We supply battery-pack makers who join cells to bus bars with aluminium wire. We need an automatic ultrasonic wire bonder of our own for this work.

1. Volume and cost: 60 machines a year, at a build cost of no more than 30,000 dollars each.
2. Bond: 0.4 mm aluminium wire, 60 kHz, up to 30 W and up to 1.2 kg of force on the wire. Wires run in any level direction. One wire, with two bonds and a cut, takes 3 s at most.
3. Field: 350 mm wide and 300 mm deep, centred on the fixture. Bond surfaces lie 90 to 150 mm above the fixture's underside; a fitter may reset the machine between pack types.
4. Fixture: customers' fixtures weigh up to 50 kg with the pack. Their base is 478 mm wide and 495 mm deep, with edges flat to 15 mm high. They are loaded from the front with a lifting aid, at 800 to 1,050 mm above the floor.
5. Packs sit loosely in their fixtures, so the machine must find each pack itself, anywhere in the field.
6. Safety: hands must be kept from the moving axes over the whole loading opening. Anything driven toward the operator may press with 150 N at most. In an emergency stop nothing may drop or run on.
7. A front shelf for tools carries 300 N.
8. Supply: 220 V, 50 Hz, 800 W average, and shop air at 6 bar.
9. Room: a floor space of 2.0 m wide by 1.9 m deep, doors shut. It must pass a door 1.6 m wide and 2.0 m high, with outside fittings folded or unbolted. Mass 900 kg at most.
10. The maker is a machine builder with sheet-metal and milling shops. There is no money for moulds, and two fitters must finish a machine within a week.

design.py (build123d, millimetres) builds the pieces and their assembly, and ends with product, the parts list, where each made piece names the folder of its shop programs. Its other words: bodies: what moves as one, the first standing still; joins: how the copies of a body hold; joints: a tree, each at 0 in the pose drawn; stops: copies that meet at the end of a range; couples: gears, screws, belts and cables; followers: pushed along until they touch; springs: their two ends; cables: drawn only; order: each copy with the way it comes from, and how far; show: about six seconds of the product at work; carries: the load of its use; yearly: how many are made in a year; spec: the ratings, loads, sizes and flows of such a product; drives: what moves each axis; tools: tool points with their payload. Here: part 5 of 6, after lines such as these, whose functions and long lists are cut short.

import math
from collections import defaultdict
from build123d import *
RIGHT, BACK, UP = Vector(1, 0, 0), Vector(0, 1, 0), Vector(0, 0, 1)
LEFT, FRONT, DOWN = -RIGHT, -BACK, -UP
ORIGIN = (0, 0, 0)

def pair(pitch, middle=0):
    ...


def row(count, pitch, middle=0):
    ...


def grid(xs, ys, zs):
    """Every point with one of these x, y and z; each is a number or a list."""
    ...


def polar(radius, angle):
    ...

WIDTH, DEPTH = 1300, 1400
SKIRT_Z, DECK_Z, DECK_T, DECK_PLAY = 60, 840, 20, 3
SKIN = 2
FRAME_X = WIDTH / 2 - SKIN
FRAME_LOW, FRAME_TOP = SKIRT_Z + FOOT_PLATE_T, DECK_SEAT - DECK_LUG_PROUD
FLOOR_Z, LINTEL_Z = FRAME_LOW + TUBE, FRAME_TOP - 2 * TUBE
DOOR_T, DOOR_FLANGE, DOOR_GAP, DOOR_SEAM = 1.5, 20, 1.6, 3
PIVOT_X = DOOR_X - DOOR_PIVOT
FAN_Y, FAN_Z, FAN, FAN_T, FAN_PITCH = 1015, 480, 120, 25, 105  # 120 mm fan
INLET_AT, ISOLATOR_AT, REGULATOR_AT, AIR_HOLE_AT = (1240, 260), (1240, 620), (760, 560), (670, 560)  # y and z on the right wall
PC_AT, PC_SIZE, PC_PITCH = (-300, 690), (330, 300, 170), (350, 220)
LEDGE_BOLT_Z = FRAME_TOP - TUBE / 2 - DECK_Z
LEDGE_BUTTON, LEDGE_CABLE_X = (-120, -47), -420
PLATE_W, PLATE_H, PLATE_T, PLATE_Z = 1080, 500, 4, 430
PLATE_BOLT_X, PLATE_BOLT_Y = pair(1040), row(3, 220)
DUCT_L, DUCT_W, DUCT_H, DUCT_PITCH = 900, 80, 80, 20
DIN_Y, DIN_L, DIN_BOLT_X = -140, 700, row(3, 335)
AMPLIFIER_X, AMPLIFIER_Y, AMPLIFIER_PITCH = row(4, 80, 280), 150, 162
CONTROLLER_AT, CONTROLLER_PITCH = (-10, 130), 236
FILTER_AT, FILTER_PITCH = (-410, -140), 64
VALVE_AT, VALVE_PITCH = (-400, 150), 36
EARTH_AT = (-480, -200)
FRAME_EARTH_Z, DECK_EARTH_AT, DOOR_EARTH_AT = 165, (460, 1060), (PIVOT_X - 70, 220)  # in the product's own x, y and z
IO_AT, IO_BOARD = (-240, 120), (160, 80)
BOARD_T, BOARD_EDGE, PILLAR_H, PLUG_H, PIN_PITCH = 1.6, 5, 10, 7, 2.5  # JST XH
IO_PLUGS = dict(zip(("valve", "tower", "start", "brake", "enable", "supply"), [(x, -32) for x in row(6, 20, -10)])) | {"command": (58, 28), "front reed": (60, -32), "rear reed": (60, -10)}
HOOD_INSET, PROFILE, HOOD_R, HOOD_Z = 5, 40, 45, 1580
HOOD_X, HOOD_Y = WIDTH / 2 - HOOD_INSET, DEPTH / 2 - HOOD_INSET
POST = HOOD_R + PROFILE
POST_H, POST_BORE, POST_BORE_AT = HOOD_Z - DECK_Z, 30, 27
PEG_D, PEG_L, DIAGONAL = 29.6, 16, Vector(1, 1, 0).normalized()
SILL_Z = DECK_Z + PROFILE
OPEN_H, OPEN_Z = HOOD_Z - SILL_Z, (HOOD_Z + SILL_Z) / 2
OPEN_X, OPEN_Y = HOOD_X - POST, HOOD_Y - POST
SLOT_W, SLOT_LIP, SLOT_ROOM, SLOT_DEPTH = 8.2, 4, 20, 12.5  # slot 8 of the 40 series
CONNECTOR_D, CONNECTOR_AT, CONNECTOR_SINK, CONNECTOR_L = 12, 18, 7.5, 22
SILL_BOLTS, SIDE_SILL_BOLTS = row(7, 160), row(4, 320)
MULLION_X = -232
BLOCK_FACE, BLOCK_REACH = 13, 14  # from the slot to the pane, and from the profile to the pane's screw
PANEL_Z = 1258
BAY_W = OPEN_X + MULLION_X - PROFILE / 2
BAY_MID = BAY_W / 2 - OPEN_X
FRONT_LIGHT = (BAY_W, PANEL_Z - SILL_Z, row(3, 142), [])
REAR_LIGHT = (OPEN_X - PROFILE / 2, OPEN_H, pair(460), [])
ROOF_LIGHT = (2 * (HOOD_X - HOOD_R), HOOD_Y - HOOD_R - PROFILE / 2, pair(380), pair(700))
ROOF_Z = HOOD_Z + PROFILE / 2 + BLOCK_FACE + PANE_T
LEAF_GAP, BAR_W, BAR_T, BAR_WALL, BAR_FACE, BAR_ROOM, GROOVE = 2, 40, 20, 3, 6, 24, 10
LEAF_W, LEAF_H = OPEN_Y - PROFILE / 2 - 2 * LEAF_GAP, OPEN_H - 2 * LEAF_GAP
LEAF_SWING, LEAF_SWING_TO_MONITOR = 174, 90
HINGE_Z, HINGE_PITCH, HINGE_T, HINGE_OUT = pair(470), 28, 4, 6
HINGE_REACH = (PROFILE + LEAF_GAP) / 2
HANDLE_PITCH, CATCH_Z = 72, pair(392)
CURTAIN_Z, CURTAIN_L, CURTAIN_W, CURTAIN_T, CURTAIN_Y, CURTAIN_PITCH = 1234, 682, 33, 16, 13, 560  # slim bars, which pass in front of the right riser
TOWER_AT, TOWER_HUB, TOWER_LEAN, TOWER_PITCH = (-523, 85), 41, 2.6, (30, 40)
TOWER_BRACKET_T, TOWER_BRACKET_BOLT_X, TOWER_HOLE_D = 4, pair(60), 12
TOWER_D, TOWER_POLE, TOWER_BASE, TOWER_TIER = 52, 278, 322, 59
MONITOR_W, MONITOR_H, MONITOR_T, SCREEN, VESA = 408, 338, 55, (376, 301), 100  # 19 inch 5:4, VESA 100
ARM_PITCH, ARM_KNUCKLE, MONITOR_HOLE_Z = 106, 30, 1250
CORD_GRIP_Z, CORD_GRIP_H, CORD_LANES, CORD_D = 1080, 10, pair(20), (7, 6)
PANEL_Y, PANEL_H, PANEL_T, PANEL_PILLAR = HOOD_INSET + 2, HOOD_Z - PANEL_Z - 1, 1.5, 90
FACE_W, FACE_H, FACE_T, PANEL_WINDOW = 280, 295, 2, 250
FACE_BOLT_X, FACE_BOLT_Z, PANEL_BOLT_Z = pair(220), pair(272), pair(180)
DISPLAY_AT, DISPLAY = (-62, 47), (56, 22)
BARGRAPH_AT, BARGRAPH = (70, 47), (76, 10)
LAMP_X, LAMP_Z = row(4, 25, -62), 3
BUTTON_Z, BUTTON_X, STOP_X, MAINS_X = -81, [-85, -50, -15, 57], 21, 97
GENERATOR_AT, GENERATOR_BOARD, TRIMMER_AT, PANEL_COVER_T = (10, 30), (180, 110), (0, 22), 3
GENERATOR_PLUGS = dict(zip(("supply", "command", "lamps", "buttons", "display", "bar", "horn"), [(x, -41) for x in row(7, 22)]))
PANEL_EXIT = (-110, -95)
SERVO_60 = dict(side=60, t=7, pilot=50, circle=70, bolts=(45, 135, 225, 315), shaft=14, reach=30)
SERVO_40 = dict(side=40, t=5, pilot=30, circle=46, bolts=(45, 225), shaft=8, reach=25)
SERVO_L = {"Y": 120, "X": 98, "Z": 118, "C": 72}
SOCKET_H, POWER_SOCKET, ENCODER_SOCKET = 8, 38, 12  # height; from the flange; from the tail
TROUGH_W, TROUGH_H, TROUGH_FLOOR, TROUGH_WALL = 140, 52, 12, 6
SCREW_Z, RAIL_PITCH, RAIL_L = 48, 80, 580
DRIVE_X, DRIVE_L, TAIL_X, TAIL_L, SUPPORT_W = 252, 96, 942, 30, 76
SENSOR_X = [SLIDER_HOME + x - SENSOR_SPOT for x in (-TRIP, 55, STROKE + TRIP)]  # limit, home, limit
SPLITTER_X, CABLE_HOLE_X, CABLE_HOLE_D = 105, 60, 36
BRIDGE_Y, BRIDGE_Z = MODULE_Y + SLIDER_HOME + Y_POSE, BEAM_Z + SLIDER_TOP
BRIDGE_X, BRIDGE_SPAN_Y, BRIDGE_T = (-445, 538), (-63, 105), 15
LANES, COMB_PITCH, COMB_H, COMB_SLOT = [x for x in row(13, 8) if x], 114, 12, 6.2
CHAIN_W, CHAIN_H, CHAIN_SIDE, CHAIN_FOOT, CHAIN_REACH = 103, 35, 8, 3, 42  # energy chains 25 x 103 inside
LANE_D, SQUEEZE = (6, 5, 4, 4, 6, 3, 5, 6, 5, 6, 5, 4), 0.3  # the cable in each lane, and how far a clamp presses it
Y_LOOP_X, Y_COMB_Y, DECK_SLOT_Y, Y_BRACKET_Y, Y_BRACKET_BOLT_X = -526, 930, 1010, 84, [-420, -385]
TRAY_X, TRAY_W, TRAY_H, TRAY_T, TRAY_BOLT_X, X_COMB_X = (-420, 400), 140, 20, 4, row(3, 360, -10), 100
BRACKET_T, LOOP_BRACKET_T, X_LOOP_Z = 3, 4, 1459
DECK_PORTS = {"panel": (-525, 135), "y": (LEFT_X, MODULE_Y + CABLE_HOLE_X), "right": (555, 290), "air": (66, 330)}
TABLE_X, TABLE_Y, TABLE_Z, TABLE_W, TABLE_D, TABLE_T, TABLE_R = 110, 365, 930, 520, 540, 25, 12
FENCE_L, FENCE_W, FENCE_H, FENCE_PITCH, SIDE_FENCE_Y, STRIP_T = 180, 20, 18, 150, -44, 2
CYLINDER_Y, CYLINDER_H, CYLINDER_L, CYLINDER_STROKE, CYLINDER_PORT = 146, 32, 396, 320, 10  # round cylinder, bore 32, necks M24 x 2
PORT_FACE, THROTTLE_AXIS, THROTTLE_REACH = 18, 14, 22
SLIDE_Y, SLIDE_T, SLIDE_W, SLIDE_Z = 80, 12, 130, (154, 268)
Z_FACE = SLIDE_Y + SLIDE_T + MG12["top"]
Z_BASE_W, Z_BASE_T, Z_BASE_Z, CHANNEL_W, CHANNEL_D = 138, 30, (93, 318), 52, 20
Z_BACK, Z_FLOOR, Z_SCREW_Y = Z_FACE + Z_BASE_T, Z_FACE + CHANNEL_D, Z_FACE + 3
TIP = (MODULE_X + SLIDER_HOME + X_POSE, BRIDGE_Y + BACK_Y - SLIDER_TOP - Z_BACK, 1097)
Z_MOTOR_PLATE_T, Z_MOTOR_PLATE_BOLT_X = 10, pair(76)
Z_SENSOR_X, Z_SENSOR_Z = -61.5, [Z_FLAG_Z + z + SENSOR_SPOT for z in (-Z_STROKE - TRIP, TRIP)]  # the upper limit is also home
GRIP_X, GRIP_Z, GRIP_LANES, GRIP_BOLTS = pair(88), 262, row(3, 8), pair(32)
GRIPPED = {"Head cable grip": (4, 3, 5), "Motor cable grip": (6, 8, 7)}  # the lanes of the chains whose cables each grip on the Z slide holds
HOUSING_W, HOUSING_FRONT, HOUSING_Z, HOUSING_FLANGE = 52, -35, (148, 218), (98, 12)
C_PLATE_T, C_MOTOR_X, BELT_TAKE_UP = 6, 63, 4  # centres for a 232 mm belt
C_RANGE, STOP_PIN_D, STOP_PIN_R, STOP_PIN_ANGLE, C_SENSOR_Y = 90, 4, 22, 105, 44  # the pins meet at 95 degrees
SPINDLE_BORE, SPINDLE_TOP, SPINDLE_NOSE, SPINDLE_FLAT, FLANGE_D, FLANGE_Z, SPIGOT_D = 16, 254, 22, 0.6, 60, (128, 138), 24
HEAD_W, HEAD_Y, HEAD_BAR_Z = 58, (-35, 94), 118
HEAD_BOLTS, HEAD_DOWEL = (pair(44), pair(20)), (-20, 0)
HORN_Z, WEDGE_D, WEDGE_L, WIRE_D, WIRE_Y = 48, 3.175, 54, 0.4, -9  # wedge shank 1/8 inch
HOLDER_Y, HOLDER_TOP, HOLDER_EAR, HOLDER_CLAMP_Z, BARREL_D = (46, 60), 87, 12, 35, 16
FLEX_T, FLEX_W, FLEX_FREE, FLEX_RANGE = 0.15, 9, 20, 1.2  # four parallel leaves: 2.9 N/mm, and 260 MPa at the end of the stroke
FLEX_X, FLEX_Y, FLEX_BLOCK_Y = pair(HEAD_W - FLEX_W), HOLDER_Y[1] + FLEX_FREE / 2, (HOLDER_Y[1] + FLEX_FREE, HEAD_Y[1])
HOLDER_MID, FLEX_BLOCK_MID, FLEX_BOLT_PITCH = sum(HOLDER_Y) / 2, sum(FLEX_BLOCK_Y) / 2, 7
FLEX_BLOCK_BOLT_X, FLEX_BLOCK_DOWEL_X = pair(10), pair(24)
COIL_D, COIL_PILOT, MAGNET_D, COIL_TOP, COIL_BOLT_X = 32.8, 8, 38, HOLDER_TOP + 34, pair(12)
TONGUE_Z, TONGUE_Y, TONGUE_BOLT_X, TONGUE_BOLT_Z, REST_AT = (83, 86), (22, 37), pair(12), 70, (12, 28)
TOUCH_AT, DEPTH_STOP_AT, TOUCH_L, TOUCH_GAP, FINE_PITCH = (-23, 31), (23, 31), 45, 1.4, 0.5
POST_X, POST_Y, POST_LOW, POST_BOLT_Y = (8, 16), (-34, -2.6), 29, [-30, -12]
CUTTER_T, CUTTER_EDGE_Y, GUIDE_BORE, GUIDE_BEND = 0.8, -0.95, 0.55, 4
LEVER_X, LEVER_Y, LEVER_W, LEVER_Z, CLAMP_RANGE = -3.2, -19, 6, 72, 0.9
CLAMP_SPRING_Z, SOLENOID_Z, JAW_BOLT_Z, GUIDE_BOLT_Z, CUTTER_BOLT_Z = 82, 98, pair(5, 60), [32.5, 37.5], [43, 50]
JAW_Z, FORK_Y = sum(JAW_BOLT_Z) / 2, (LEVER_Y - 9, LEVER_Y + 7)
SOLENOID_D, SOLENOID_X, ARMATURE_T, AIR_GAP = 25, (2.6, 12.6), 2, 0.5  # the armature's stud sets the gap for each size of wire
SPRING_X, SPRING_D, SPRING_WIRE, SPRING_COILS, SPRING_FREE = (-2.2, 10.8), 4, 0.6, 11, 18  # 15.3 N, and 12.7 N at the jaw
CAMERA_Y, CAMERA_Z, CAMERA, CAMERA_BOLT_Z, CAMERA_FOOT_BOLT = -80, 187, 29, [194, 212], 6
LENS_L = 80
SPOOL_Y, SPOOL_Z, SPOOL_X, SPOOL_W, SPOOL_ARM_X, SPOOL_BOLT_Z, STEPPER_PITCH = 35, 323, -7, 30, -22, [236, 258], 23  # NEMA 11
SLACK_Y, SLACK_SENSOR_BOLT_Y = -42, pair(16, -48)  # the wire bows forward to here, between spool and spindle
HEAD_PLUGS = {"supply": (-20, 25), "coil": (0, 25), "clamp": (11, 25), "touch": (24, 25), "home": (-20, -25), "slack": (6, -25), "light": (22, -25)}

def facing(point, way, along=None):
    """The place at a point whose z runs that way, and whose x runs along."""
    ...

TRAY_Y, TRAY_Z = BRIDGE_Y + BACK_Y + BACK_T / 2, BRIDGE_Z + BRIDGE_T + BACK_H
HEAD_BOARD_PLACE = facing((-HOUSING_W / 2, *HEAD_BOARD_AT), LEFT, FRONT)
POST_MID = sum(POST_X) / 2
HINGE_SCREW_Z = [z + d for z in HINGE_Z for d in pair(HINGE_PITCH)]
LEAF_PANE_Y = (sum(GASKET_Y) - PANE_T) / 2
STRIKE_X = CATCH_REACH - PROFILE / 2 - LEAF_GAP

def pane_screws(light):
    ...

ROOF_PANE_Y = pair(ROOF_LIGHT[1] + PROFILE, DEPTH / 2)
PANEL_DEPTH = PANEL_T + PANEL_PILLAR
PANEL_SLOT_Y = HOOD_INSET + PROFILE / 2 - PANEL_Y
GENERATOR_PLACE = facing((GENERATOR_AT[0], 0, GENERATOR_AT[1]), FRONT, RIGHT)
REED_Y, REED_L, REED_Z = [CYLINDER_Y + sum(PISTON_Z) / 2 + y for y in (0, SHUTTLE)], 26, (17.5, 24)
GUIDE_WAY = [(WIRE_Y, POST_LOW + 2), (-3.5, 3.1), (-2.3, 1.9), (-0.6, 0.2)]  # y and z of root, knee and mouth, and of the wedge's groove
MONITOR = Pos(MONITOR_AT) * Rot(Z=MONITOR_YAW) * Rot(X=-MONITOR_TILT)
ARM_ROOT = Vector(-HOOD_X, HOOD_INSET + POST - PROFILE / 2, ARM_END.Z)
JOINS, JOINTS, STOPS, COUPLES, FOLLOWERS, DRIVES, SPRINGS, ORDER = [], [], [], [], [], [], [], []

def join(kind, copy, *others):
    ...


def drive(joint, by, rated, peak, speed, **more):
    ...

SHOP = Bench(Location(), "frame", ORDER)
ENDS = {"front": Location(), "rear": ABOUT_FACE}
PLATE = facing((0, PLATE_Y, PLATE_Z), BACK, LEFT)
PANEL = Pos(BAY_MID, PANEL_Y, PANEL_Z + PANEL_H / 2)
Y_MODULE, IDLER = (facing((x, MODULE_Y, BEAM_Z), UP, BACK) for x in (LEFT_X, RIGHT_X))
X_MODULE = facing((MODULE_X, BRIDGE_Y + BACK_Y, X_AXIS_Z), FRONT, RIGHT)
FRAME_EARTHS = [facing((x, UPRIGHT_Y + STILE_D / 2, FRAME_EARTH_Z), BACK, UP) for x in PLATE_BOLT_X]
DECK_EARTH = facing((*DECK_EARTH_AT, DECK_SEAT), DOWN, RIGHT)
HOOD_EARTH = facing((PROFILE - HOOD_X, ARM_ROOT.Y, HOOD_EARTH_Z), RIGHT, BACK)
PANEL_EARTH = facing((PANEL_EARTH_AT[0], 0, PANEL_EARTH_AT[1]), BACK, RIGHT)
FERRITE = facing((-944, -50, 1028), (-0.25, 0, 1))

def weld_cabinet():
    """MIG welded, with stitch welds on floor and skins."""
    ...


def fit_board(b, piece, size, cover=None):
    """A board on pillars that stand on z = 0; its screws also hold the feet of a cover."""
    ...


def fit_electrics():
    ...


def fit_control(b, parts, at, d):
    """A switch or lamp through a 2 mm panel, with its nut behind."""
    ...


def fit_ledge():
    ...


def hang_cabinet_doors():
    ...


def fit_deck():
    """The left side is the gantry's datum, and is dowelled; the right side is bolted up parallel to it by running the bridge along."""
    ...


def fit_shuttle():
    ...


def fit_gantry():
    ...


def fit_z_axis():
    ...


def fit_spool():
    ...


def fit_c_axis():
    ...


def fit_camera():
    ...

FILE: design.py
def fit_force_axis(b):
    """The holder rises straight up on four leaves: the wedge strays 0.003 along the wire at touch-down, and 0.04 at the cut."""
    b.put("Touch sensor", (*TOUCH_AT, TONGUE_Z[1] + TOUCH_GAP), UP, TOUCH_L)
    depth_stop = b.put("Depth stop", (*DEPTH_STOP_AT, TONGUE_Z[1] + FLEX_RANGE), UP, TOUCH_L)
    for z, out in ((HEAD_BAR_Z, DOWN), (FLANGE_Z[0], UP)):
        b.several("Fine nut", [facing((*at, z), out) for at in (TOUCH_AT, DEPTH_STOP_AT)], out)
    stage = b.aside()
    arm = stage.within(body="force")
    holder = arm.put("Transducer holder", ORIGIN, UP)
    join("clamp", holder, arm.put("Transducer", facing((0, 0, HORN_Z), BACK, RIGHT), BACK, 70))
    arm.screws(3, 20, [(-11.5, HOLDER_MID, HOLDER_CLAMP_Z)], LEFT)
    arm.put("Wedge", ORIGIN, UP, WEDGE_L)
    arm.screws(2.5, 3, [(0, -WEDGE_D / 2 - 3, HORN_Z)], FRONT, "Set")
    tongue = arm.put("Holder tongue", ORIGIN, FRONT, 15)
    arm.screws(3, 10, grid(TONGUE_BOLT_X, HOLDER_Y[0] + TONGUE_Z[0] - TONGUE_Z[1], TONGUE_BOLT_Z), FRONT)
    fixed = stage.put("Flexure block", ORIGIN, BACK)
    join("press", fixed, *stage.several("Dowel 3x16", grid(FLEX_BLOCK_DOWEL_X, FLEX_BLOCK_MID, HEAD_BAR_Z - 8), UP))
    for z, out in ((HORN_Z, DOWN), (HOLDER_TOP, UP)):
        for x in FLEX_X:
            leaf = stage.put("Flexure leaf", facing((x, FLEX_Y, z), -out, RIGHT), out)
            front, back = (b.point(Vector(x, y, z) + out * FLEX_T / 2) for y in (HOLDER_Y[0], FLEX_BLOCK_Y[1]))
            SPRINGS.append({"copy": leaf, "from": ["force", front], "to": ["c", back]})
        for side, y in ((arm, HOLDER_MID), (stage, FLEX_BLOCK_MID)):
            side = side.within(facing(Vector(0, y, z) + out * FLEX_T, -out, RIGHT))
            side.several("Flexure strip", grid(FLEX_X, 0, 0), DOWN)
            side.screws(2.5, 8, grid(FLEX_X, pair(FLEX_BOLT_PITCH), -STRIP_T), DOWN)
    coil = stage.unit([("Coil magnet", facing((0, HOLDER_MID, COIL_TOP), DOWN, RIGHT)), ("Voice coil", (0, HOLDER_MID, HOLDER_TOP), "force")], UP)
    b.mount("force stage", stage, DOWN)
    b.screws(4, 20, grid(FLEX_BLOCK_BOLT_X, FLEX_BLOCK_MID, FLANGE_Z[0]), UP)
    b.screws(3, 12, grid(COIL_BOLT_X, HOLDER_MID, FLANGE_Z[0]), UP)
    rest = b.put("Rest screw", facing((*REST_AT, HEAD_BAR_Z), DOWN), DOWN, 90)
    b.joint("force", "slide", (FLEX_X[0], FLEX_Y, HORN_Z - FLEX_T / 2), UP, range=[0, FLEX_RANGE])  # the four leaves are its guide
    STOPS.extend({"joint": "force", "at": at, "between": [tongue, stop]} for at, stop in ((0, rest), (FLEX_RANGE, depth_stop)))
    drive("force", coil, 20, 30, 60)  # 30 N at 1 A, either way: it also carries the holder's 2 N for the lightest bonds


def fit_head():
    spindle = SHOP.within(Pos(TIP), "c")
    b = spindle.aside()
    b.put("Head bracket", ORIGIN, UP)
    fit_force_axis(b)
    post = b.aside()
    tool_post = post.put("Tool post", ORIGIN, UP)
    post.put("Fixed jaw", (POST_X[0], WIRE_Y, JAW_Z), LEFT)
    post.put("Wire guide", ORIGIN, LEFT)
    post.screws(2, 10, grid(POST_X[1], WIRE_Y, JAW_BOLT_Z), RIGHT)
    post.screws(2, 12, grid(POST_X[1], WIRE_Y, GUIDE_BOLT_Z), RIGHT)
    post.put("Cutter", ORIGIN, BACK)
    post.screws(2, 5, grid(POST_MID, POST_Y[1] + CUTTER_T, CUTTER_BOLT_Z), BACK)
    solenoid = post.put("Solenoid", facing((SOLENOID_X[1], LEVER_Y, SOLENOID_Z), LEFT), LEFT)
    post.screws(3, 8, [(POST_X[1], LEVER_Y, SOLENOID_Z)], RIGHT)
    spring = post.put("Clamp spring", facing((SPRING_X[0], LEVER_Y, CLAMP_SPRING_Z), RIGHT), LEFT)
    lever = post.aside(body="clamp")
    lever.put("Clamp lever", (LEVER_X, LEVER_Y, LEVER_Z), UP)
    armature = lever.put("Armature", facing((SOLENOID_X[0] - AIR_GAP - ARMATURE_T, LEVER_Y, SOLENOID_Z), RIGHT), RIGHT)
    lever.nuts(3, [(2 * LEVER_X + WIRE_D / 2, LEVER_Y, SOLENOID_Z)], LEFT)
    post.mount("clamp lever", lever, LEFT)
    join("press", tool_post, post.put("Dowel 3x16", facing((LEVER_X, FORK_Y[0], LEVER_Z), BACK), FRONT))
    b.mount("tool post", post, FRONT)
    b.screws(3, 10, grid(POST_MID, POST_BOLT_Y, HEAD_BAR_Z + 5), UP)
    b.joint("clamp", "hinge", (LEVER_X, LEVER_Y, LEVER_Z), BACK, range=[0, CLAMP_RANGE])  # at 0 the jaw lies on the wire; it opens 0.2
    SPRINGS.append({"copy": spring, "from": ["clamp", b.point((SPRING_X[0], LEVER_Y, CLAMP_SPRING_Z))], "to": ["c", b.point((SPRING_X[1], LEVER_Y, CLAMP_SPRING_Z))]})
    drive("clamp", [solenoid, armature], 0.21, 0.21, 300)  # 8 N across the open gap, 26 mm over the pin; the spring takes 0.16 N m
    spindle.mount("bond head", b, DOWN, 20)
    spindle.screws(4, 20, grid(*HEAD_BOLTS, HEAD_BAR_Z), DOWN)


def fit_connector(b, bar, end, inward, face):
    """A slot connector in that face of a bar draws the bar's end onto a hammer nut in the profile that it meets."""
    b = b.within(facing(Vector(end) + face * PROFILE / 2, inward, face))
    connector = b.put("Connector", ORIGIN, RIGHT, 15)
    screw = b.copy("Connector screw", (-CONNECTOR_SINK, 0, CONNECTOR_L))
    b.steps.append({"put": [screw], "path": [b.way(UP * 32), b.way(RIGHT * 15)]})
    join("clamp", connector, bar)  # its barrel hooks in the bar's cross hole and is drawn tight there


def fit_bar(b, piece, length, middle, along, face, way):
    """A 40 x 40 bar between two profiles, with a connector in that face at each end."""
    ends = [(Vector(middle) - inward * length / 2, inward) for inward in (along, -along)]
    for end, inward in ends:
        b.hammer_nut(end + face * (PROFILE / 2 - CONNECTOR_SINK), inward, face)
    bar = b.put(piece, facing(middle, along, face), way, 50)
    for end, inward in ends:
        fit_connector(b, bar, end, inward, face)


def fit_pane(b, piece, light):
    """A pane on blocks; z = 0 is the plane of the slots, and the pane lies on the +z side."""
    width, height, upright, level = light
    seats = [((side * width / 2, y, 0), LEFT * side) for side in (-1, 1) for y in upright] + [((x, side * height / 2, 0), FRONT * side) for side in (-1, 1) for x in level]
    for point, out in seats:
        seat_bench = b.within(facing(point, out, UP.cross(out)))
        seat_bench.hammer_nut(ORIGIN, UP, RIGHT)
        seat_bench.put("Pane block", ORIGIN, UP)
        seat_bench.reached_by(UP * 20, BACK * 60).screws(5, 16, [(0, 0, 7)], UP)
    b = b.within(Pos(0, 0, BLOCK_FACE))
    b.put(piece, ORIGIN, UP)
    b.screws(5, 10, pane_screws(light), UP, "Button")


HOOD = SHOP.within(Pos(0, DEPTH / 2, 0))
# Each wall, turned so that it is the front: its place, its distance from the middle, half its opening, its sill and bolts, its top rail, and its mullion's x.
WALLS = [(Rot(Z=0), HOOD_Y, OPEN_X, "Sill", SILL_BOLTS, "Top rail", MULLION_X), (Rot(Z=90), HOOD_X, OPEN_Y, "Side sill", SIDE_SILL_BOLTS, "Side top rail", 0),
         (Rot(Z=180), HOOD_Y, OPEN_X, "Sill", SILL_BOLTS, "Top rail", 0), (Rot(Z=270), HOOD_X, OPEN_Y, "Side sill", SIDE_SILL_BOLTS, "Side top rail", 0)]


def raise_hood():
    half = PROFILE / 2
    walls = [HOOD.within(wall[0] * Pos(0, -wall[1], 0)) for wall in WALLS]
    posts = [b.put("Corner post" if k else "Monitor post", (-WALLS[k][2] - POST, 0, DECK_Z), UP) for k, b in enumerate(walls)]
    join("press", posts[0], SHOP.put("Post grommet", facing((PROFILE - HOOD_X, ARM_ROOT.Y, MONITOR_HOLE_Z), RIGHT), RIGHT, 60))
    for k, (b, (_, _, opening, sill, bolts, top_rail, mullion)) in enumerate(zip(walls, WALLS)):
        fit_bar(b, sill, 2 * opening, (0, half, DECK_Z + half), RIGHT, UP, FRONT)
        b.screws(6, 35, grid(bolts, half, SILL_Z - SLOT_DEPTH - 0.5), UP)
        rail = b.aside()
        rail.put(top_rail, facing((0, 0, HOOD_Z), RIGHT, BACK), UP)
        for side in (-1, 1):
            rail.hammer_nut((side * (opening + CONNECTOR_SINK), half, HOOD_Z), DOWN, RIGHT)
        b.mount(f"top rail {k + 1}", rail, UP)
        for side, post in ((-1, posts[k]), (1, posts[(k + 1) % 4])):
            fit_connector(b, post, (side * (opening + half), half, HOOD_Z), DOWN, LEFT * side)
        fit_bar(b, "Mullion", OPEN_H, (mullion, half, OPEN_Z), UP, LEFT if k == 1 else RIGHT, FRONT)
    for b, wall in zip(walls, WALLS):
        corner = b.within(Pos(-wall[2] - POST, 0, HOOD_Z))
        corner.put("Corner cap", ORIGIN, UP, 70)
        corner.screws(4, 8, [DIAGONAL * (PEG_D / 2 + 8) + (POST_BORE_AT, POST_BORE_AT, -PEG_L / 2)], DIAGONAL, "Set")
    grip = SHOP.reached_by(BACK * 100).within(facing((PROFILE - HOOD_X, ARM_ROOT.Y, CORD_GRIP_Z), RIGHT, BACK))
    grip.hammer_nut(ORIGIN, UP, BACK)
    grip.put("Cord grip", ORIGIN, UP)
    grip.screws(5, 20, [(0, 0, CORD_GRIP_H)], UP)
    earth = SHOP.reached_by(BACK * 100).within(HOOD_EARTH)
    earth.hammer_nut(ORIGIN, UP, BACK)
    earth.put("Earth lug", ORIGIN, UP)
    earth.screws(5, 10, [(0, 0, 2)], UP, "Button")
    fit_bar(HOOD, "Roof rail", ROOF_LIGHT[0], (0, 0, HOOD_Z + half), RIGHT, BACK, UP)


def fit_control_panel():
    bay = SHOP.within(PANEL)
    for side in (-1, 1):
        for z in PANEL_BOLT_Z:
            bay.hammer_nut((side * BAY_W / 2, PANEL_SLOT_Y, z), LEFT * side, UP)
    bay.put("Panel box", ORIGIN, FRONT, 100)
    for side in (-1, 1):
        bay.reached_by(BACK * 120).screws(5, 10, grid(side * (BAY_W / 2 - PANEL_T), PANEL_SLOT_Y, PANEL_BOLT_Z), LEFT * side, "Button")
    face = bay.aside()
    plate = face.put("Panel face", (0, -FACE_T, 0), FRONT)
    join("weld", plate, face.put("Door stud", PANEL_EARTH, BACK))
    b = face.within(facing((0, -FACE_T, 0), FRONT, RIGHT))
    join("snap", plate, b.put("Power display", (*DISPLAY_AT, 0), UP), b.put("Bar graph", (*BARGRAPH_AT, 0), UP))
    for x in LAMP_X:
        fit_control(b, [("Pilot lamp", ORIGIN)], (x, LAMP_Z), 8)
    for x in BUTTON_X:
        fit_control(b, [("Push button", ORIGIN)], (x, BUTTON_Z), 16)
    fit_control(b, [("Stop switch", ORIGIN), ("Stop mushroom", ORIGIN)], (STOP_X, BUTTON_Z), 22)
    fit_control(b, [("Mains switch", ORIGIN), ("On key", (0, 15, 0)), ("Off key", (0, -15, 0))], (MAINS_X, BUTTON_Z), 22)
    bay.mount("panel face", face, FRONT)
    bay.screws(4, 12, grid(FACE_BOLT_X, -FACE_T, FACE_BOLT_Z), FRONT)
    bay.several("Panel pillar", [facing(q, BACK) for q in grid(FACE_BOLT_X, PANEL_T, FACE_BOLT_Z)], BACK, 100)
    back = bay.aside(Pos(0, PANEL_DEPTH, 0))
    join("press", back.put("Panel cover", ORIGIN, BACK), back.put("Panel grommet", facing((PANEL_EXIT[0], PANEL_COVER_T, PANEL_EXIT[1]), BACK), BACK))
    fit_board(back.within(GENERATOR_PLACE), "Generator board", GENERATOR_BOARD)
    bay.mount("generator", back, BACK)
    bay.screws(4, 10, grid(FACE_BOLT_X, PANEL_DEPTH + PANEL_COVER_T, FACE_BOLT_Z), BACK, "Button")


CURTAINS = [Pos(MULLION_X + PROFILE / 2, HOOD_INSET + PROFILE, CURTAIN_Z), Pos(OPEN_X, HOOD_INSET + PROFILE, CURTAIN_Z)]


def fit_light_curtain():
    for side, place in zip((1, -1), CURTAINS):
        b = SHOP.within(place).reached_by(BACK * 100)
        for z in pair(CURTAIN_PITCH):
            b.hammer_nut((-side * PROFILE / 2, 0, z), BACK, UP)
        bar, at = b.aside(), facing((0, CURTAIN_Y, 0), UP, RIGHT * side)
        bar.unit([("Curtain bar", at), ("Curtain window", at)], UP)
        bar.several("Curtain bracket", [facing((0, 0, z), DOWN * side, LEFT * side) for z in pair(CURTAIN_PITCH)], LEFT * side)
        bar.screws(4, 8, grid(-side * BRACKET_T, CURTAIN_Y, pair(CURTAIN_PITCH)), LEFT * side, "Button")
        # The bar comes in through the opening and slips sideways behind the profile, as the right riser stands close behind it.
        b.reached_by(RIGHT * side * 45, FRONT * 150).mount("sender" if side > 0 else "receiver", bar, BACK, 2)
        b.screws(5, 10, grid(-side * PROFILE / 2, BRACKET_T, pair(CURTAIN_PITCH)), BACK, "Button")


def hang_hood_door(b, name, swing):
    """x runs from the post along the leaf, y into the hood, z along the hinges."""
    leaf = b.aside(Pos(LEAF_GAP + LEAF_W / 2, 0, 0), name)
    rails = []
    for k, turn in enumerate((Rot(), Rot(Y=180))):
        rail = leaf.aside(turn * Pos(0, 0, -LEAF_H / 2))
        bar = rail.put("Leaf rail", facing(ORIGIN, LEFT, UP), UP)
        cleats = [rail.put("Cleat", (-LEAF_W / 2, 0, 0), LEFT, 80), rail.put("Cleat", facing((LEAF_W / 2, 0, 0), LEFT, UP), RIGHT, 80)]
        join("crimp", bar, *cleats)
        rails.append((rail, cleats))
    leaf.mount(f"{name} first rail", rails[0][0], DOWN)
    hinge_stile = leaf.put("Hinge stile", (-LEAF_W / 2, 0, 0), UP, 80)
    handle_stile = leaf.put("Handle stile", Pos(LEAF_W / 2, 0, 0) * Rot(Y=180), UP, 80)
    glazing = leaf.aside()
    glazing.put("Leaf pane", (0, LEAF_PANE_Y, 0), UP)
    glazing.wind("Pane gasket", ORIGIN)
    leaf.mount(f"{name} pane", glazing, UP, LEAF_H)
    leaf.mount(f"{name} second rail", rails[1][0], UP, 80)
    join("crimp", hinge_stile, rails[0][1][0], rails[1][1][1])
    join("crimp", handle_stile, rails[0][1][1], rails[1][1][0])
    x = (LEAF_W - BAR_W) / 2
    leaf.put("Door handle", (x, 0, 0), FRONT)
    leaf.reached_by(BACK * 40).screws(5, 16, grid(x, BAR_FACE, pair(HANDLE_PITCH)), BACK, "Button")
    leaf.several("Strike", [facing(q, BACK) for q in grid(LEAF_W / 2 - STRIKE_X, BAR_T, CATCH_Z)], BACK)
    pin = Vector(LEAF_GAP / 2, -HINGE_OUT, 0)
    hinges = leaf.within(Pos(pin - (LEAF_GAP + LEAF_W / 2, 0, 0)))
    for z in HINGE_Z:
        hinges.unit([("Hinge post leaf", (0, 0, z), b.body), ("Hinge door leaf", (0, 0, z))], FRONT)
    hinges.screws(5, 10, grid(HINGE_REACH, HINGE_OUT - HINGE_T, HINGE_SCREW_Z), FRONT, "Button")
    for z in HINGE_SCREW_Z:
        b.hammer_nut((-PROFILE / 2, 0, z), FRONT, UP)
    b.mount(name, leaf, FRONT)
    b.screws(5, 12, grid(-PROFILE / 2, -HINGE_T, HINGE_SCREW_Z), FRONT, "Button")
    b.joint(name, "hinge", pin, DOWN, range=[0, swing])

def close_hood():
    half = PROFILE / 2
    fit_pane(SHOP.within(facing((BAY_MID, HOOD_INSET + half, (SILL_Z + PANEL_Z) / 2), FRONT, RIGHT)), "Front pane", FRONT_LIGHT)
    rail = SHOP.within(Pos(TOWER_AT[0], HOOD_INSET + HOOD_R, HOOD_Z + half))
    for x in TOWER_BRACKET_BOLT_X:
        rail.reached_by(BACK * 100).hammer_nut((x, 0, 0), BACK, RIGHT)
    rail.put("Tower bracket", (0, 0, BLOCK_FACE), UP, 50)
    rail.reached_by(BACK * 100).screws(5, 12, grid(TOWER_BRACKET_BOLT_X, TOWER_BRACKET_T, 0), BACK, "Button")
    for piece, y in zip(("Tower pane", "Roof pane"), ROOF_PANE_Y):
        fit_pane(SHOP.within(Pos(0, y, HOOD_Z + half)), piece, ROOF_LIGHT)
    fit_tower()
    for hand, turn, ends in (("right", 90, ("front", "rear")), ("left", 270, ("rear", "front"))):
        wall = HOOD.within(Rot(Z=turn) * Pos(0, -HOOD_X, OPEN_Z))
        for z in CATCH_Z:
            inside = wall.reached_by(UP * (PANEL_H - z), BACK * 100)
            inside.hammer_nut((0, PROFILE, z), BACK, UP)
            inside.put("Door catch", facing((0, PROFILE, z), BACK, RIGHT), BACK, 25)
            inside.screws(5, 12, [(0, PROFILE + 4, z)], BACK, "Button")
        for end, flip in zip(ends, (Rot(), Rot(Y=180))):
            name = f"{hand} {end} hood door"
            hang_hood_door(wall.within(flip * Pos(-OPEN_Y, 0, 0)), name, LEAF_SWING_TO_MONITOR if name.startswith("left front") else LEAF_SWING)
    for x in pair(OPEN_X + half):
        fit_pane(SHOP.within(facing((x, DEPTH - HOOD_INSET - half, OPEN_Z), BACK, LEFT)), "Rear pane", REAR_LIGHT)


def fit_tower():
    b = SHOP.within(Pos(*TOWER_AT, ROOF_Z + TOWER_HUB))
    lean = Rot(Y=-TOWER_LEAN)
    tiers = [(piece, lean * Pos(0, 0, TOWER_BASE + k * TOWER_TIER), "tower") for k, piece in enumerate(("Green lens", "Amber lens", "Red lens", "Tower cap"))]
    foot, pole, *_ = b.unit([("Tower foot", ORIGIN), ("Tower pole", lean, "tower"), *tiers], UP)
    xs, ys = pair(TOWER_PITCH[0]), pair(TOWER_PITCH[1])
    b.reached_by(UP * 20, LEFT * 100).screws(4, 16, grid(xs, ys, 4 - TOWER_HUB), UP, "Button")
    b.joint("tower", "hinge", ORIGIN, BACK, range=[0, 90], holds_by=[foot, pole])


def fit_monitor():
    root = SHOP.within(Pos(ARM_ROOT))
    for z in pair(ARM_PITCH):
        root.hammer_nut((0, 0, z), LEFT, UP)
    SHOP.unit([("Monitor arm", ARM_ROOT), ("Monitor head", MONITOR * Pos(0, MONITOR_T, 0))], LEFT)
    root.screws(5, 12, grid(-4, 0, pair(ARM_PITCH)), LEFT, "Button")
    b = SHOP.within(MONITOR)
    b.unit([("Monitor", ORIGIN), ("Screen", ORIGIN), *[("Monitor key", q) for q in grid(row(4, 15, 162), 0, 9 - MONITOR_H / 2)]], FRONT)
    b.screws(4, 10, grid(pair(VESA), MONITOR_T + 3, pair(VESA)), BACK, "Button")
    SHOP.put("Ferrite", FERRITE, FRONT)


for stage in (weld_cabinet, fit_electrics, fit_ledge, hang_cabinet_doors, fit_deck, fit_shuttle, fit_gantry, fit_z_axis, fit_spool, fit_c_axis,
              fit_head, fit_camera, raise_hood, fit_light_curtain, fit_control_panel, close_hood, fit_monitor):
    stage()


CABLES = []


def along(body, d, turns, frame=Location()):
    """A cable's way on one body: straight lines through these corners, rounded to three and a half diameters, and to 4 at least."""
    points = [(frame * Pos(corner)).position for corner in turns]
    legs = [b - a for a, b in zip(points, points[1:])]
    ways = [leg.normalized() for leg in legs]
    wanted = [0, *[max(3.5 * d, 4) * math.tan(math.radians(a.get_angle(b)) / 2) for a, b in zip(ways, ways[1:])], 0]
    share = [min(1, (leg.length - 0.5) / max(wanted[k] + wanted[k + 1], 0.01)) for k, leg in enumerate(legs)]
    through = [(points[0], ways[0])]
    for k in range(1, len(legs)):
        reach = wanted[k] * min(share[k - 1], share[k])
        through += [(points[k] - ways[k - 1] * reach, ways[k - 1]), (points[k] + ways[k] * reach, ways[k])][reach < 0.3:]
    return [[body, [round(v, 2) for v in point], [round(v, 4) for v in way]] for point, way in [*through, (points[-1], ways[-1])]]


def cable(d, *stretches, finish="black rubber"):
    """Each stretch is a body, its corners and, if they aren't the product's, their frame; between two stretches the cable hangs in a free loop."""
    CABLES.append({"d": d, "finish": finish, "through": [point for body, *way in stretches for point in along(body, d, *way)]})


def leads(d, start, end, *stretches, colours=("red", "black")):
    """Single leads side by side; at each end they part by this offset, to a terminal each."""
    for place, colour in zip(row(len(colours), -1), colours):
        cable(d, *stretches, finish=f"{colour} rubber")
        points = CABLES[-1]["through"]
        for point, shift in zip(points, [start, *[(start + end).normalized() * d] * (len(points) - 2), end]):
            point[1] = list(Vector(point[1]) + shift * place)


def placed(frame, *points):
    return [tuple((frame * Pos(point)).position) for point in points]


def board_plug(board, at, rise):
    """The keyed plug on a board, and the point over it where its cable turns."""
    top = PILLAR_H + BOARD_T + PLUG_H
    return placed(board, (*at, top), (*at, top + rise))


def to_duct(x, y, z, lane):
    return placed(PLATE, (x, y, z), (x, lane, z))


def din(x, z, lane):
    return to_duct(x, DIN_Y + 45, z, lane)


def controller(x, z, lane):
    return to_duct(x, CONTROLLER_AT[1] - 60, z, lane)


def amplifier(axis, plug, lane):
    side, z = {"mains": (-1, 24), "control": (-1, 46), "command": (-1, 68), "motor": (1, 24), "encoder": (1, 60)}[plug]
    return to_duct(AMPLIFIER_X["YXZC".index(axis)] + side * DUCT_PITCH, AMPLIFIER_Y - 83, z, lane)


def interface(plug, lane, rise=30):
    x, y, _ = Vector(IO_AT) + IO_PLUGS[plug]
    return board_plug(PLATE, (x, y), rise) + placed(PLATE, (x, lane, PILLAR_H + BOARD_T + PLUG_H + rise))


def duct_end(start, side):
    """On from a terminal, out of the duct's end, to the aisle beside the electrical plate."""
    _, y, z = start[-1]
    return [*start, (side * (PLATE_W / 2 + 28), y, z)]


def to_port(start, side, x, y):
    """From a terminal to the place under a hole in the deck."""
    way = duct_end(start, side)
    aisle, _, z = way[-1]
    return [*way, *([(aisle, y, z)] if abs(x - aisle) > 60 else []), (x, y, z)]


def computer(k):
    x, y, z = PC_AT[0] + row(4, 50)[k], PC_AT[1] + PC_SIZE[1] / 2 + 10, FLOOR_Z + SKIN + 110
    return [(x, y, z), (x, y + 30 + 12 * k, z), (-PLATE_W / 2 - 28, y + 30 + 12 * k, z)]


def wire_cabinet():
    def link(d, a, b, finish="grey rubber"):
        cable(d, ("frame", a + b[::-1]), finish=finish)

    wall, stud = WIDTH / 2, placed(PLATE, *grid(EARTH_AT[0], EARTH_AT[1] + 11, [6, 40]))
    inlet, isolator = Vector(wall - 24, *INLET_AT), Vector(wall - 50, *ISOLATOR_AT)
    link(6, [inlet + UP * 8, inlet + (-60, 0, 8)], [isolator + DOWN * 6, isolator + (-34, 0, -6)])
    link(3, [inlet + DOWN * 8, (stud[0][0], inlet.Y, inlet.Z - 8)], stud, "green rubber")
    link(3, placed(PLATE, (EARTH_AT[0], EARTH_AT[1] - 13, 5), (EARTH_AT[0], -230, 5), (-220, -230, 30), (-220, DIN_Y - 45, 30)), [], "green rubber")
    # From the plate's stud the earth goes on to the frame, the deck and each door.
    link(3, placed(PLATE, *grid(EARTH_AT[0], EARTH_AT[1] - 9, [6, 30])), placed(FRAME_EARTHS[1], (0, -11, 6), (0, -11, 34)), "green rubber")
    link(3, [*placed(PLATE, (EARTH_AT[0], EARTH_AT[1] + 7, 6)), (stud[0][0], DECK_EARTH_AT[1], stud[0][2] - 4)], placed(DECK_EARTH, (0, 11, 6), (0, 11, 60)), "green rubber")
    for end, place in ENDS.items():
        for door, side in (("plain", -1), ("lock", 1)):
            x, z = side * (DOOR_EARTH_AT[0] + 11), DOOR_EARTH_AT[1]
            near, = placed(place, (side * (PIVOT_X - 15), 170, FRAME_EARTH_Z))
            hand = math.copysign(1, near[0])
            way = placed(FRAME_EARTHS[hand > 0], (0, 13 * hand, 5), (0, hand * (PIVOT_X - 15 - PLATE_BOLT_X[1]), 5))
            cable(3, ("frame", [*way, near, (*near[:2], z + 30)]), (f"{end} {door} door", grid(x, [40, DOOR_T + 6], z), place), finish="green rubber")
    feed = duct_end(din(-300, 44, -20), 1)
    link(6, [*feed, (feed[-1][0], isolator.Y - 60, feed[-1][2]), (feed[-1][0], isolator.Y - 60, isolator.Z + 6)], [isolator + UP * 6, (feed[-1][0], isolator.Y, isolator.Z + 6)])
    link(6, din(-280, 30, -20), to_duct(-420, FILTER_AT[1] + 45, 30, -20))
    link(6, to_duct(-400, FILTER_AT[1] + 45, 18, -20), din(-240, 18, -20))
    link(6, din(-140, 18, -20), din(-80, 18, -20))
    link(6, din(-60, 18, -20), din(60, 18, -20))
    link(6, din(-160, 28, -20), din(300, 28, -20))
    for k, axis in enumerate("YXZC"):
        link(6, din(80, 18 + 10 * k, 20 - 8 * k), amplifier(axis, "mains", 20 - 8 * k))
        link(5, din(-220 + 20 * k, 56, -14 + 7 * k), amplifier(axis, "control", -14 + 7 * k))
        link(5, controller(80 - 20 * k, 68, 20 - 7 * k), amplifier(axis, "command", 20 - 7 * k), "blue rubber")
    link(4, din(240, 60, -14), din(180, 60, -14))
    link(4, din(240, 40, -6), controller(80, 40, -6))
    link(4, din(260, 50, 2), interface("supply", 2))
    link(4, din(140, 64, -20), din(60, 64, -20))
    link(4, din(140, 54, -20), din(-60, 54, -20))
    link(4, din(140, 44, -28), interface("enable", -28))
    link(4, din(140, 34, 28), controller(60, 34, 28))
    link(5, controller(-100, 49, 20), interface("command", 20))
    link(4, interface("valve", 20), to_duct(VALVE_AT[0], VALVE_AT[1] - 85, 40, 20))
    link(4, interface("brake", 10), to_duct(AMPLIFIER_X[2] + DUCT_PITCH, AMPLIFIER_Y - 83, 42, 10))
    for side, z in ((-1, 66), (1, 74)):
        way = duct_end(din(280, z, -6), side)
        leads(1.5, RIGHT * 8, UP * 8, ("frame", [*way, (side * (FRAME_X - FAN_T), FAN_Y + 42, FAN_Z - FAN_PITCH / 2)]))
    for k, start in ((1, din(-180, 38, -12)), (2, controller(0, 58, -4))):
        way = duct_end(start, -1)
        link(6, [*way, (*computer(k)[-1][:2], way[-1][2])], computer(k))

    hose, aisle = "#3878d8 plastic", PLATE_W / 2 + 40
    valve = (PLATE * Pos(*VALVE_AT, 30)).position + (12, 0, -20)
    link(6, [(wall + 25, REGULATOR_AT[0] - 20, REGULATOR_AT[1]), (wall + 25, *AIR_HOLE_AT), (aisle, *AIR_HOLE_AT)], [valve, (aisle, valve.Y, valve.Z)], hose)
    for side, y in ((-1, CYLINDER_Y + CYLINDER_PORT), (1, CYLINDER_Y + CYLINDER_L - CYLINDER_PORT)):
        outlet = placed(PLATE, *grid(VALVE_AT[0], VALVE_AT[1] + 14 + 10 * side, [48, 80]))
        x, port, z, level = TABLE_X - PORT_FACE - THROTTLE_AXIS, DECK_PORTS["air"][1] + 7 * side, outlet[1][2], DECK_Z + CYLINDER_H
        link(6, [*outlet, (aisle, outlet[1][1], z), (aisle, port, z), (x, port, z), (x, port, level), (x, y - side * THROTTLE_REACH, level)], [], hose)
    for side, end, y in zip((-1, 1), ENDS, REED_Y):
        x, port, level = DECK_PORTS["air"][0] - 6, DECK_PORTS["air"][1] + 7 * side, DECK_Z + CYLINDER_H + sum(REED_Z) / 2
        link(3, to_port(interface(f"{end} reed", 6 * side, 18 + 3 * side), 1, x, port), [(TABLE_X, y - side * REED_L / 2, level), (TABLE_X, port, level), (x, port, level)])


PANEL_LANES = [*[polar(12.5, 40 * k) for k in range(9)], polar(7, 20)]
GENERATOR = PANEL * Pos(0, PANEL_DEPTH, 0) * GENERATOR_PLACE


def panel_port(lane):
    return tuple(Vector(DECK_PORTS["panel"]) + PANEL_LANES[lane])[:2]


def into_panel(lane, end):
    """Up from the deck and through the panel's bush, to a terminal and the point behind it."""
    dx, dy = PANEL_LANES[lane]
    x, _, z = (PANEL * Pos(PANEL_EXIT[0] + dx, 0, PANEL_EXIT[1] + dy)).position
    return [(*panel_port(lane), DECK_Z + 60), (x, panel_port(lane)[1], z), (x, end[1][1], z), *end[::-1]]


def wire_hood():
    def up(start, lane):
        return to_port(start, -1, *panel_port(lane))

    for lane, start, x in ((0, din(160, 70, 14), STOP_X), (8, din(160, 60, 6), MAINS_X)):
        cable(5, ("frame", up(start, lane) + into_panel(lane, placed(PANEL, (x, 43, BUTTON_Z), (x, 64 + lane, BUTTON_Z)))))
    for lane, start, plug in ((2, din(180, 50, -2), "supply"), (3, controller(-20, 48, 14), "command")):
        cable(5, ("frame", up(start, lane) + into_panel(lane, board_plug(GENERATOR, GENERATOR_PLUGS[plug], 22))))
    # The hood's earth goes to the post that carries the monitor's mains lead, and on to the control panel.
    lug = placed(HOOD_EARTH, (0, -50, 30), (0, -17, 2), (0, 17, 2), (0, 50, 30))
    cable(3, ("frame", [*up(din(-220, 38, -20), 9), (*panel_port(9), DECK_Z + 40), *lug[:2]]), finish="green rubber")
    cable(3, ("frame", lug[2:] + into_panel(9, placed(PANEL * PANEL_EARTH, (0, -11, 6), (0, -11, 40)))[1:]), finish="green rubber")
    # Each lamp, key and meter: its plug, the plug's ways, its pins, and the middle of its terminals.
    controls = [("lamps", 5, (1, 2 + k), (x, 14, LAMP_Z)) for k, x in enumerate(LAMP_X)] + [("buttons", 6, (1, 3 + k), (x, 28, BUTTON_Z)) for k, x in enumerate(BUTTON_X)]
    controls += [(plug, 3, (1, 2, 3), (x, 23, z)) for plug, (x, z) in (("display", DISPLAY_AT), ("bar", BARGRAPH_AT))]
    for plug, ways, pins, (middle, y, z) in controls:
        u, v = GENERATOR_PLUGS[plug]
        for pin, x, colour in zip(pins, row(len(pins), 6, middle), ("red", "black", "white")):
            cable(1, ("frame", board_plug(GENERATOR, (row(ways, PIN_PITCH, u)[pin - 1], v), 22) + placed(PANEL, (x, 50, z), (x, y, z))), finish=f"{colour} rubber")
    cable(5, ("frame", [*up(interface("tower", -12), 4), (*panel_port(4), HOOD_Z + 10), (*TOWER_AT, HOOD_Z + 10), (*TOWER_AT, ROOF_Z)]))
    way, level = duct_end(interface("start", -18), -1), DECK_Z + LEDGE_BOLT_Z
    cable(4, ("frame", [*way, (way[-1][0], 220, way[-1][2]), (LEDGE_CABLE_X, 220, level), (LEDGE_CABLE_X, LEDGE_BUTTON[0], level), (24 - WIDTH / 2, LEDGE_BUTTON[0], DECK_Z + LEDGE_BUTTON[1])]))

    low = DECK_Z + 22
    right = [tuple(Vector(DECK_PORTS["right"]) + (10, y))[:2] for y in (-8, 8)]
    for side, place, port, z in ((-1, CURTAINS[0], panel_port(7), 40), (1, CURTAINS[1], right[0], 30)):
        gland = (place * Pos(-side * CURTAIN_W / 2, CURTAIN_Y, -CURTAIN_L / 2 - 12)).position
        x = port[0] + (10 if side > 0 else 0)  # room for the bend beside the right riser
        cable(4, ("frame", [*to_port(din(160, z, -10), side, *port), (*port, low), (x, gland.Y, low), (gland.X, gland.Y, low), gland]))
    for side, port, z in ((-1, panel_port(5), 40), (1, right[1], 30)):
        x, (lower, upper) = side * (HOOD_X - PROFILE - 3), [OPEN_Z + z for z in CATCH_Z]
        cable(3, ("frame", [*to_port(din(180, z, -2), side, *port), (*port, low), (x, port[1] + 60, low), (x, DEPTH / 2, low), (x, DEPTH / 2, lower - 22)]))
        cable(3, ("frame", [(x, DEPTH / 2, lower + 22), (x, DEPTH / 2, upper - 22)]))

    # Video and mains pass a cord grip and the corner post, and hang in two loops under the monitor.
    def through_post(k, port):
        y, z, x = ARM_ROOT.Y, pair(8, MONITOR_HOLE_Z)[k], PROFILE - HOOD_X + (CORD_D[k] - SQUEEZE) / 2
        return [(*port, DECK_Z + 80), *grid(x, y + CORD_LANES[k], pair(70, CORD_GRIP_Z)), *grid(x + 36 + 8 * k, y, [z - 60, z]), (-692 - 10 * k, y, z), (-700 - 9 * k, 20, 1160)]

    video = [*computer(0), (*DECK_PORTS["panel"], computer(0)[-1][2]), *through_post(0, DECK_PORTS["panel"])]
    mains = [*up(din(-200, 48, -20), 6), *through_post(1, panel_port(6))]
    loops = [[((-695, 0, 985), (-0.05, -0.1, -1)), ((-732, -20, 896), (-0.7, -0.2, -0.7)), ((-824, -40, 872), (-1, -0.2, 0.15)), ((-905, -50, 924), (-0.6, 0, 0.8)),
              *[(point, (-0.25, 0, 1)) for point in placed(FERRITE, (0, 0, -23), (0, 0, 23))], ((-949, -50, 1105), (0.15, 0, 1)), ((-932, -50, 1166), (0.25, 0, 1)),
              (*placed(MONITOR, (-60, 37, -123)), (0, 0, 1))],
             [((-727, 10, 1046), (-0.05, -0.1, -1)), ((-733, 8, 905), (-0.05, 0, -1)), ((-751, -14, 873), (-0.6, -0.8, 0)), ((-771, -37, 905), (-0.15, 0, 1)),
              ((-784, -40, 1026), (-0.1, 0, 1)), ((-792, -42, 1170), (0, 0, 1)), (*placed(MONITOR, (74, 37, -123)), (0, 0, 1))]]
    for d, inside, loop in zip(CORD_D, (video, mains), loops):
        cable(d, ("frame", inside))
        CABLES[-1]["through"] += [["frame", point, way] for point, way in loop]


def in_module(axis, plug):
    """From under a module's cable hole to the motor's plugs or the sensor box."""
    x, side, top = CABLE_HOLE_X, TROUGH_W / 2 - TROUGH_WALL - 4, SERVO_60["side"] / 2 + SOCKET_H
    power, encoder = DRIVE_X - POWER_SOCKET, DRIVE_X + ENCODER_SOCKET - SERVO_L[axis]
    return {"motor": [(x - 8, 0, -45), (x - 8, 0, SCREW_Z + 6), (x + 40, side, SCREW_Z + 6), (power, side, SCREW_Z + 6), (power, top, SCREW_Z + 4)],
            "encoder": [(x + 2, 8, -45), (x + 2, 8, SCREW_Z - 3), (x + 45, side, SCREW_Z - 3), (encoder, side, SCREW_Z - 3), (encoder, top, SCREW_Z - 3)],
            "sensors": [(x + 6, -7, -45), (x + 6, -7, TROUGH_FLOOR + 7), (SPLITTER_X - 10, -7, TROUGH_FLOOR + 7)]}[plug]


def y_loop(start, lane):
    """Up through the deck's slot and the fixed comb; the second stretch begins before the bridge's comb."""
    half = (LANE_D[lane] - SQUEEZE) / 2
    x, low, high = Y_LOOP_X + LANES[lane], DECK_Z + CHAIN_FOOT + half, BRIDGE_Z + BRIDGE_T - CHAIN_FOOT - half
    _, y, z = start[-1]
    rise = [(x, y, z), (x, DECK_SLOT_Y, FRAME_TOP - 80), (x, DECK_SLOT_Y, low + 20), (x, DECK_SLOT_Y - 32, low + 20), (x, Y_COMB_Y + 18, low), (x, Y_COMB_Y - 20, low)]
    return ("frame", start + rise), [(x, BRIDGE_Y, high), (x, BRIDGE_Y + Y_BRACKET_Y + 55, high)]


def lay_chains():
    middle, ends = CHAIN_H / 2, [CHAIN_REACH, CHAIN_REACH + 20]
    for side in pair(CHAIN_W + CHAIN_SIDE):
        cable(CHAIN_SIDE, ("frame", grid(Y_LOOP_X + side, [Y_COMB_Y - d for d in ends], DECK_Z + middle)),
              ("y", grid(Y_LOOP_X + side, [BRIDGE_Y + Y_BRACKET_Y - d for d in ends[::-1]], BRIDGE_Z + BRIDGE_T - middle)), finish="black plastic")
        cable(CHAIN_SIDE, ("y", grid([X_COMB_X + d for d in ends], TRAY_Y + side, TRAY_Z + TRAY_T + middle)),
              ("x", grid([TIP[0] + d for d in ends[::-1]], TRAY_Y + side, X_LOOP_Z + middle)), finish="black plastic")


def wire_axes():
    head, size = Pos(TIP), {"motor": 6, "encoder": 5, "sensors": 4}

    def source(axis, plug, lane):
        return controller(-80 + 20 * "YXZ".index(axis), 20, lane) if plug == "sensors" else amplifier(axis, plug, lane)

    for k, plug in enumerate(size):
        inside = placed(Y_MODULE, *in_module("Y", plug))
        cable(size[plug], ("frame", to_port(source("Y", plug, -20), -1, *inside[0][:2]) + inside[1:]))
        inside = placed(X_MODULE, *in_module("X", plug))
        fixed, moving = y_loop(source("X", plug, -11), 9 + k)
        cable(size[plug], fixed, ("y", [*moving, (inside[0][0], moving[1][1], inside[0][2]), *inside[1:]]))
    for body, module in (("frame", Y_MODULE), ("y", X_MODULE)):
        for x, y in zip(SENSOR_X, (-4, 9, 13)):
            cable(2, (body, grid([x - 8, x - 14], 0, TROUGH_FLOOR + 3) + grid([x - 40, SPLITTER_X + 10], y, TROUGH_FLOOR + 3), module))

    level = X_LOOP_Z + CHAIN_FOOT + COMB_SLOT / 2 - TIP[2]
    z_motor, plug_x = Z_BASE_Z[1] + Z_MOTOR_PLATE_T, SERVO_40["side"] / 2 + SOCKET_H
    arch, sensor_y = level + 40, Z_FACE - 4

    def to_carriage(k, start, on_carriage=None, on_slide=None):
        """Through both chains to the X carriage, and from there in a free arch to the Z slide."""
        half = (LANE_D[k] - SQUEEZE) / 2
        y, x, low, high = TRAY_Y + LANES[k], -52 - 8 * k, TRAY_Z + TRAY_T + CHAIN_FOOT + half, X_LOOP_Z + CHAIN_FOOT + half - TIP[2]
        fixed, moving = y_loop(start, k)
        bridge = [*moving, (*moving[1][:2], low), (moving[1][0], y, low), (X_COMB_X + 20, y, low)]
        carriage = [(70, y - TIP[1], high), (x, y - TIP[1], high), *(on_carriage(x) if on_carriage else [(x, Z_BACK + 25, level), (x, Z_BACK + 25, arch)])]
        cable(LANE_D[k], fixed, ("y", bridge), ("x", carriage, head), *[(body, way, head) for body, way in on_slide or []])

    def z_plug(z):
        return lambda x: [(x, Z_SCREW_Y, level), *([(x, Z_SCREW_Y, z)] if z > level + 5 else []), (-plug_x, Z_SCREW_Y, z)]

    def gripped(k, *onward, low=GRIP_Z - 26):
        """Down from the arch and through a grip on the Z slide; those for the right grip cross in front of the Z servo."""
        middle, lanes = next(grip for grip in zip(GRIP_X, GRIPPED.values()) if k in grip[1])
        shift = GRIP_LANES[lanes.index(k)]
        x, y = middle + shift, SLIDE_Y - (LANE_D[k] - SQUEEZE) / 2
        down = [(x, y, arch)] if x < 0 else [(shift - 78, y - 14, arch), (shift - 78, y - 14, level + 16 + shift), (x, y - 14, level + 16 + shift), (x, y, GRIP_Z + 30)]
        return "z", [*down, (x, y, low), *onward]

    def c_plug(k, z, y):
        return [gripped(k, (C_MOTOR_X, y, HOUSING_Z[1]), (C_MOTOR_X, y, z), (C_MOTOR_X, plug_x, z), low=GRIP_Z - 18)]

    def board(plug, rise=12):
        return board_plug(HEAD_BOARD_PLACE, HEAD_PLUGS[plug], rise)

    supply, entry, under_tongue = board("supply", 38), SPINDLE_TOP + 16, TONGUE_BOLT_Z - 3
    to_carriage(0, source("Z", "motor", -2), z_plug(z_motor + POWER_SOCKET))
    to_carriage(1, source("Z", "encoder", -2), z_plug(z_motor + SERVO_L["Z"] - ENCODER_SOCKET))
    to_carriage(2, source("Z", "sensors", -2), lambda x: [(Z_SENSOR_X, sensor_y, level), (Z_SENSOR_X, sensor_y, Z_SENSOR_Z[1] + 8)])
    to_carriage(3, controller(-20, 30, 6), on_slide=[gripped(3, *grid(SPOOL_ARM_X - 26, SPOOL_Y, [GRIP_Z - 26, SPOOL_Z - 19]))])
    to_carriage(4, controller(0, 40, 14), on_slide=[gripped(4, *supply[::-1])])
    horn = into_panel(1, board_plug(GENERATOR, GENERATOR_PLUGS["horn"], 16))[::-1] + [(*panel_port(1), FRAME_TOP - 120), (Y_LOOP_X + 80, 300, FRAME_TOP - 120), (Y_LOOP_X + 80, DECK_SLOT_Y, FRAME_TOP - 120)]
    to_carriage(5, horn, on_slide=[gripped(5, (-36, 50, GRIP_Z - 26), (-36, 20, entry + 15), (-5, -1, entry + 15), (-5, -1, SPINDLE_TOP - 6)),
                                      ("c", [(-5, -1, FLANGE_Z[1]), (-5, -1, under_tongue), *grid(-18, [30, 72], under_tongue), (-4, 72, HORN_Z + 7.6)])])
    picture = computer(3)
    to_carriage(6, [*picture, (picture[-1][0], DECK_SLOT_Y, picture[-1][2])], on_slide=[gripped(6, *grid(36, 40, [GRIP_Z - 26, entry + 5]), (36, CAMERA_Y, entry + 5), *grid(0, CAMERA_Y, [entry + 5, CAMERA_Z + 52]))])
    to_carriage(7, source("C", "motor", 8), on_slide=c_plug(7, HOUSING_Z[1] - POWER_SOCKET, 50))
    to_carriage(8, source("C", "encoder", 8), on_slide=c_plug(8, HOUSING_Z[1] + ENCODER_SOCKET - SERVO_L["C"], 59))
    low, high = Z_SENSOR_Z
    cable(2, ("x", [*grid(Z_SENSOR_X, sensor_y, [low + 8, high - 50]), *grid(Z_SENSOR_X - 15, sensor_y, [high - 30, high + 4]), (Z_SENSOR_X - 6, sensor_y, high + 4)], head))

    # The head's leads twist in the spindle's bore.
    coil_z, tail, (touch_x, touch_y) = HOLDER_TOP + 6, TONGUE_Z[1] + TOUCH_GAP + TOUCH_L, TOUCH_AT
    ways = {"coil": ((2, 5), RIGHT * 5, [(2, 5, coil_z), (0, 20, coil_z), (0, HOLDER_MID - COIL_D / 2, coil_z)]),
            "clamp": ((3.8, -3.8), UP * 5, [(3.8, -3.8, HEAD_BAR_Z - 2), (5, 0, SOLENOID_Z + 8), (5, 0, SOLENOID_Z), (5, LEVER_Y + SOLENOID_D / 2, SOLENOID_Z)]),
            "touch": ((-3, 4.5), BACK * 1.4, [(-3, 4.5, 104), (-14, 19, 104), (-36, 19, 104), (-36, touch_y, tail + 5), (touch_x, touch_y, tail + 5), (touch_x, touch_y, tail)])}
    for plug, ((x, y), terminals, way) in ways.items():
        start = board(plug)
        leads(0.8, BACK * PIN_PITCH, terminals, ("z", [*start, (*start[1][:2], entry), (x, y, entry), (x, y, SPINDLE_TOP - 6)], head), ("c", [(x, y, FLANGE_Z[1]), *way], head),
              colours=("red", "black", "white") if plug == "touch" else ("red", "black"))
    home, light, under = board("home"), board("light"), HOUSING_Z[0] - 4
    cable(2, ("z", [*home, (*home[1][:2], under), (home[1][0], C_SENSOR_Y + 18, under), *grid(0, [C_SENSOR_Y + 18, C_SENSOR_Y + 8], under)], head))
    cable(2.5, ("z", [*light, *grid(light[1][0], CAMERA_Y, [light[1][2], CAMERA_Z - LENS_L - 8]), (-25, CAMERA_Y, CAMERA_Z - LENS_L - 8)], head))
    slack = board("slack", 20)
    cable(2, ("z", [*slack, (*slack[1][:2], entry + 15), (-14, SLACK_Y - 15, entry + 15), (-14, SLACK_Y - 15, SPOOL_Z - 5)], head))

    # The bonding wire runs from the spool in a slack loop, and through a PTFE tube, the clamp and the guide to the wedge's foot.
    bend = [(0, 0, FLANGE_Z[1]), (0, 0, HEAD_BAR_Z - 4), (0, WIRE_Y, LEVER_Z + 10)]
    loop = [(0, SPOOL_Y, SPOOL_Z + 35.2), (0, SLACK_Y + 20, SPOOL_Z + 35.2), *grid(0, SLACK_Y, pair(-24, SPOOL_Z)), (0, 0, entry + 12), (0, 0, entry)]
    cable(WIRE_D, ("z", loop, head), ("c", [*bend, *[(0, y, z) for y, z in GUIDE_WAY]], head), finish="aluminium")
    cable(2, ("c", [(0, 0, entry), *bend[1:], (0, WIRE_Y, LEVER_Z - 8)], head), finish="white plastic")


for harness in (wire_cabinet, wire_hood, lay_chains, wire_axes):
    harness()


# ================================================================ the list of pieces
CREAM, SLATE, BLUE = "#d8dac8 paint", "#4b4e5b paint", "clear #0a5fe0 plastic"
STEEL, SHEET, ALLOY, EXTRUDED = "mild steel S235", "steel DC01", "aluminium 6061-T6", "aluminium 6063-T6"
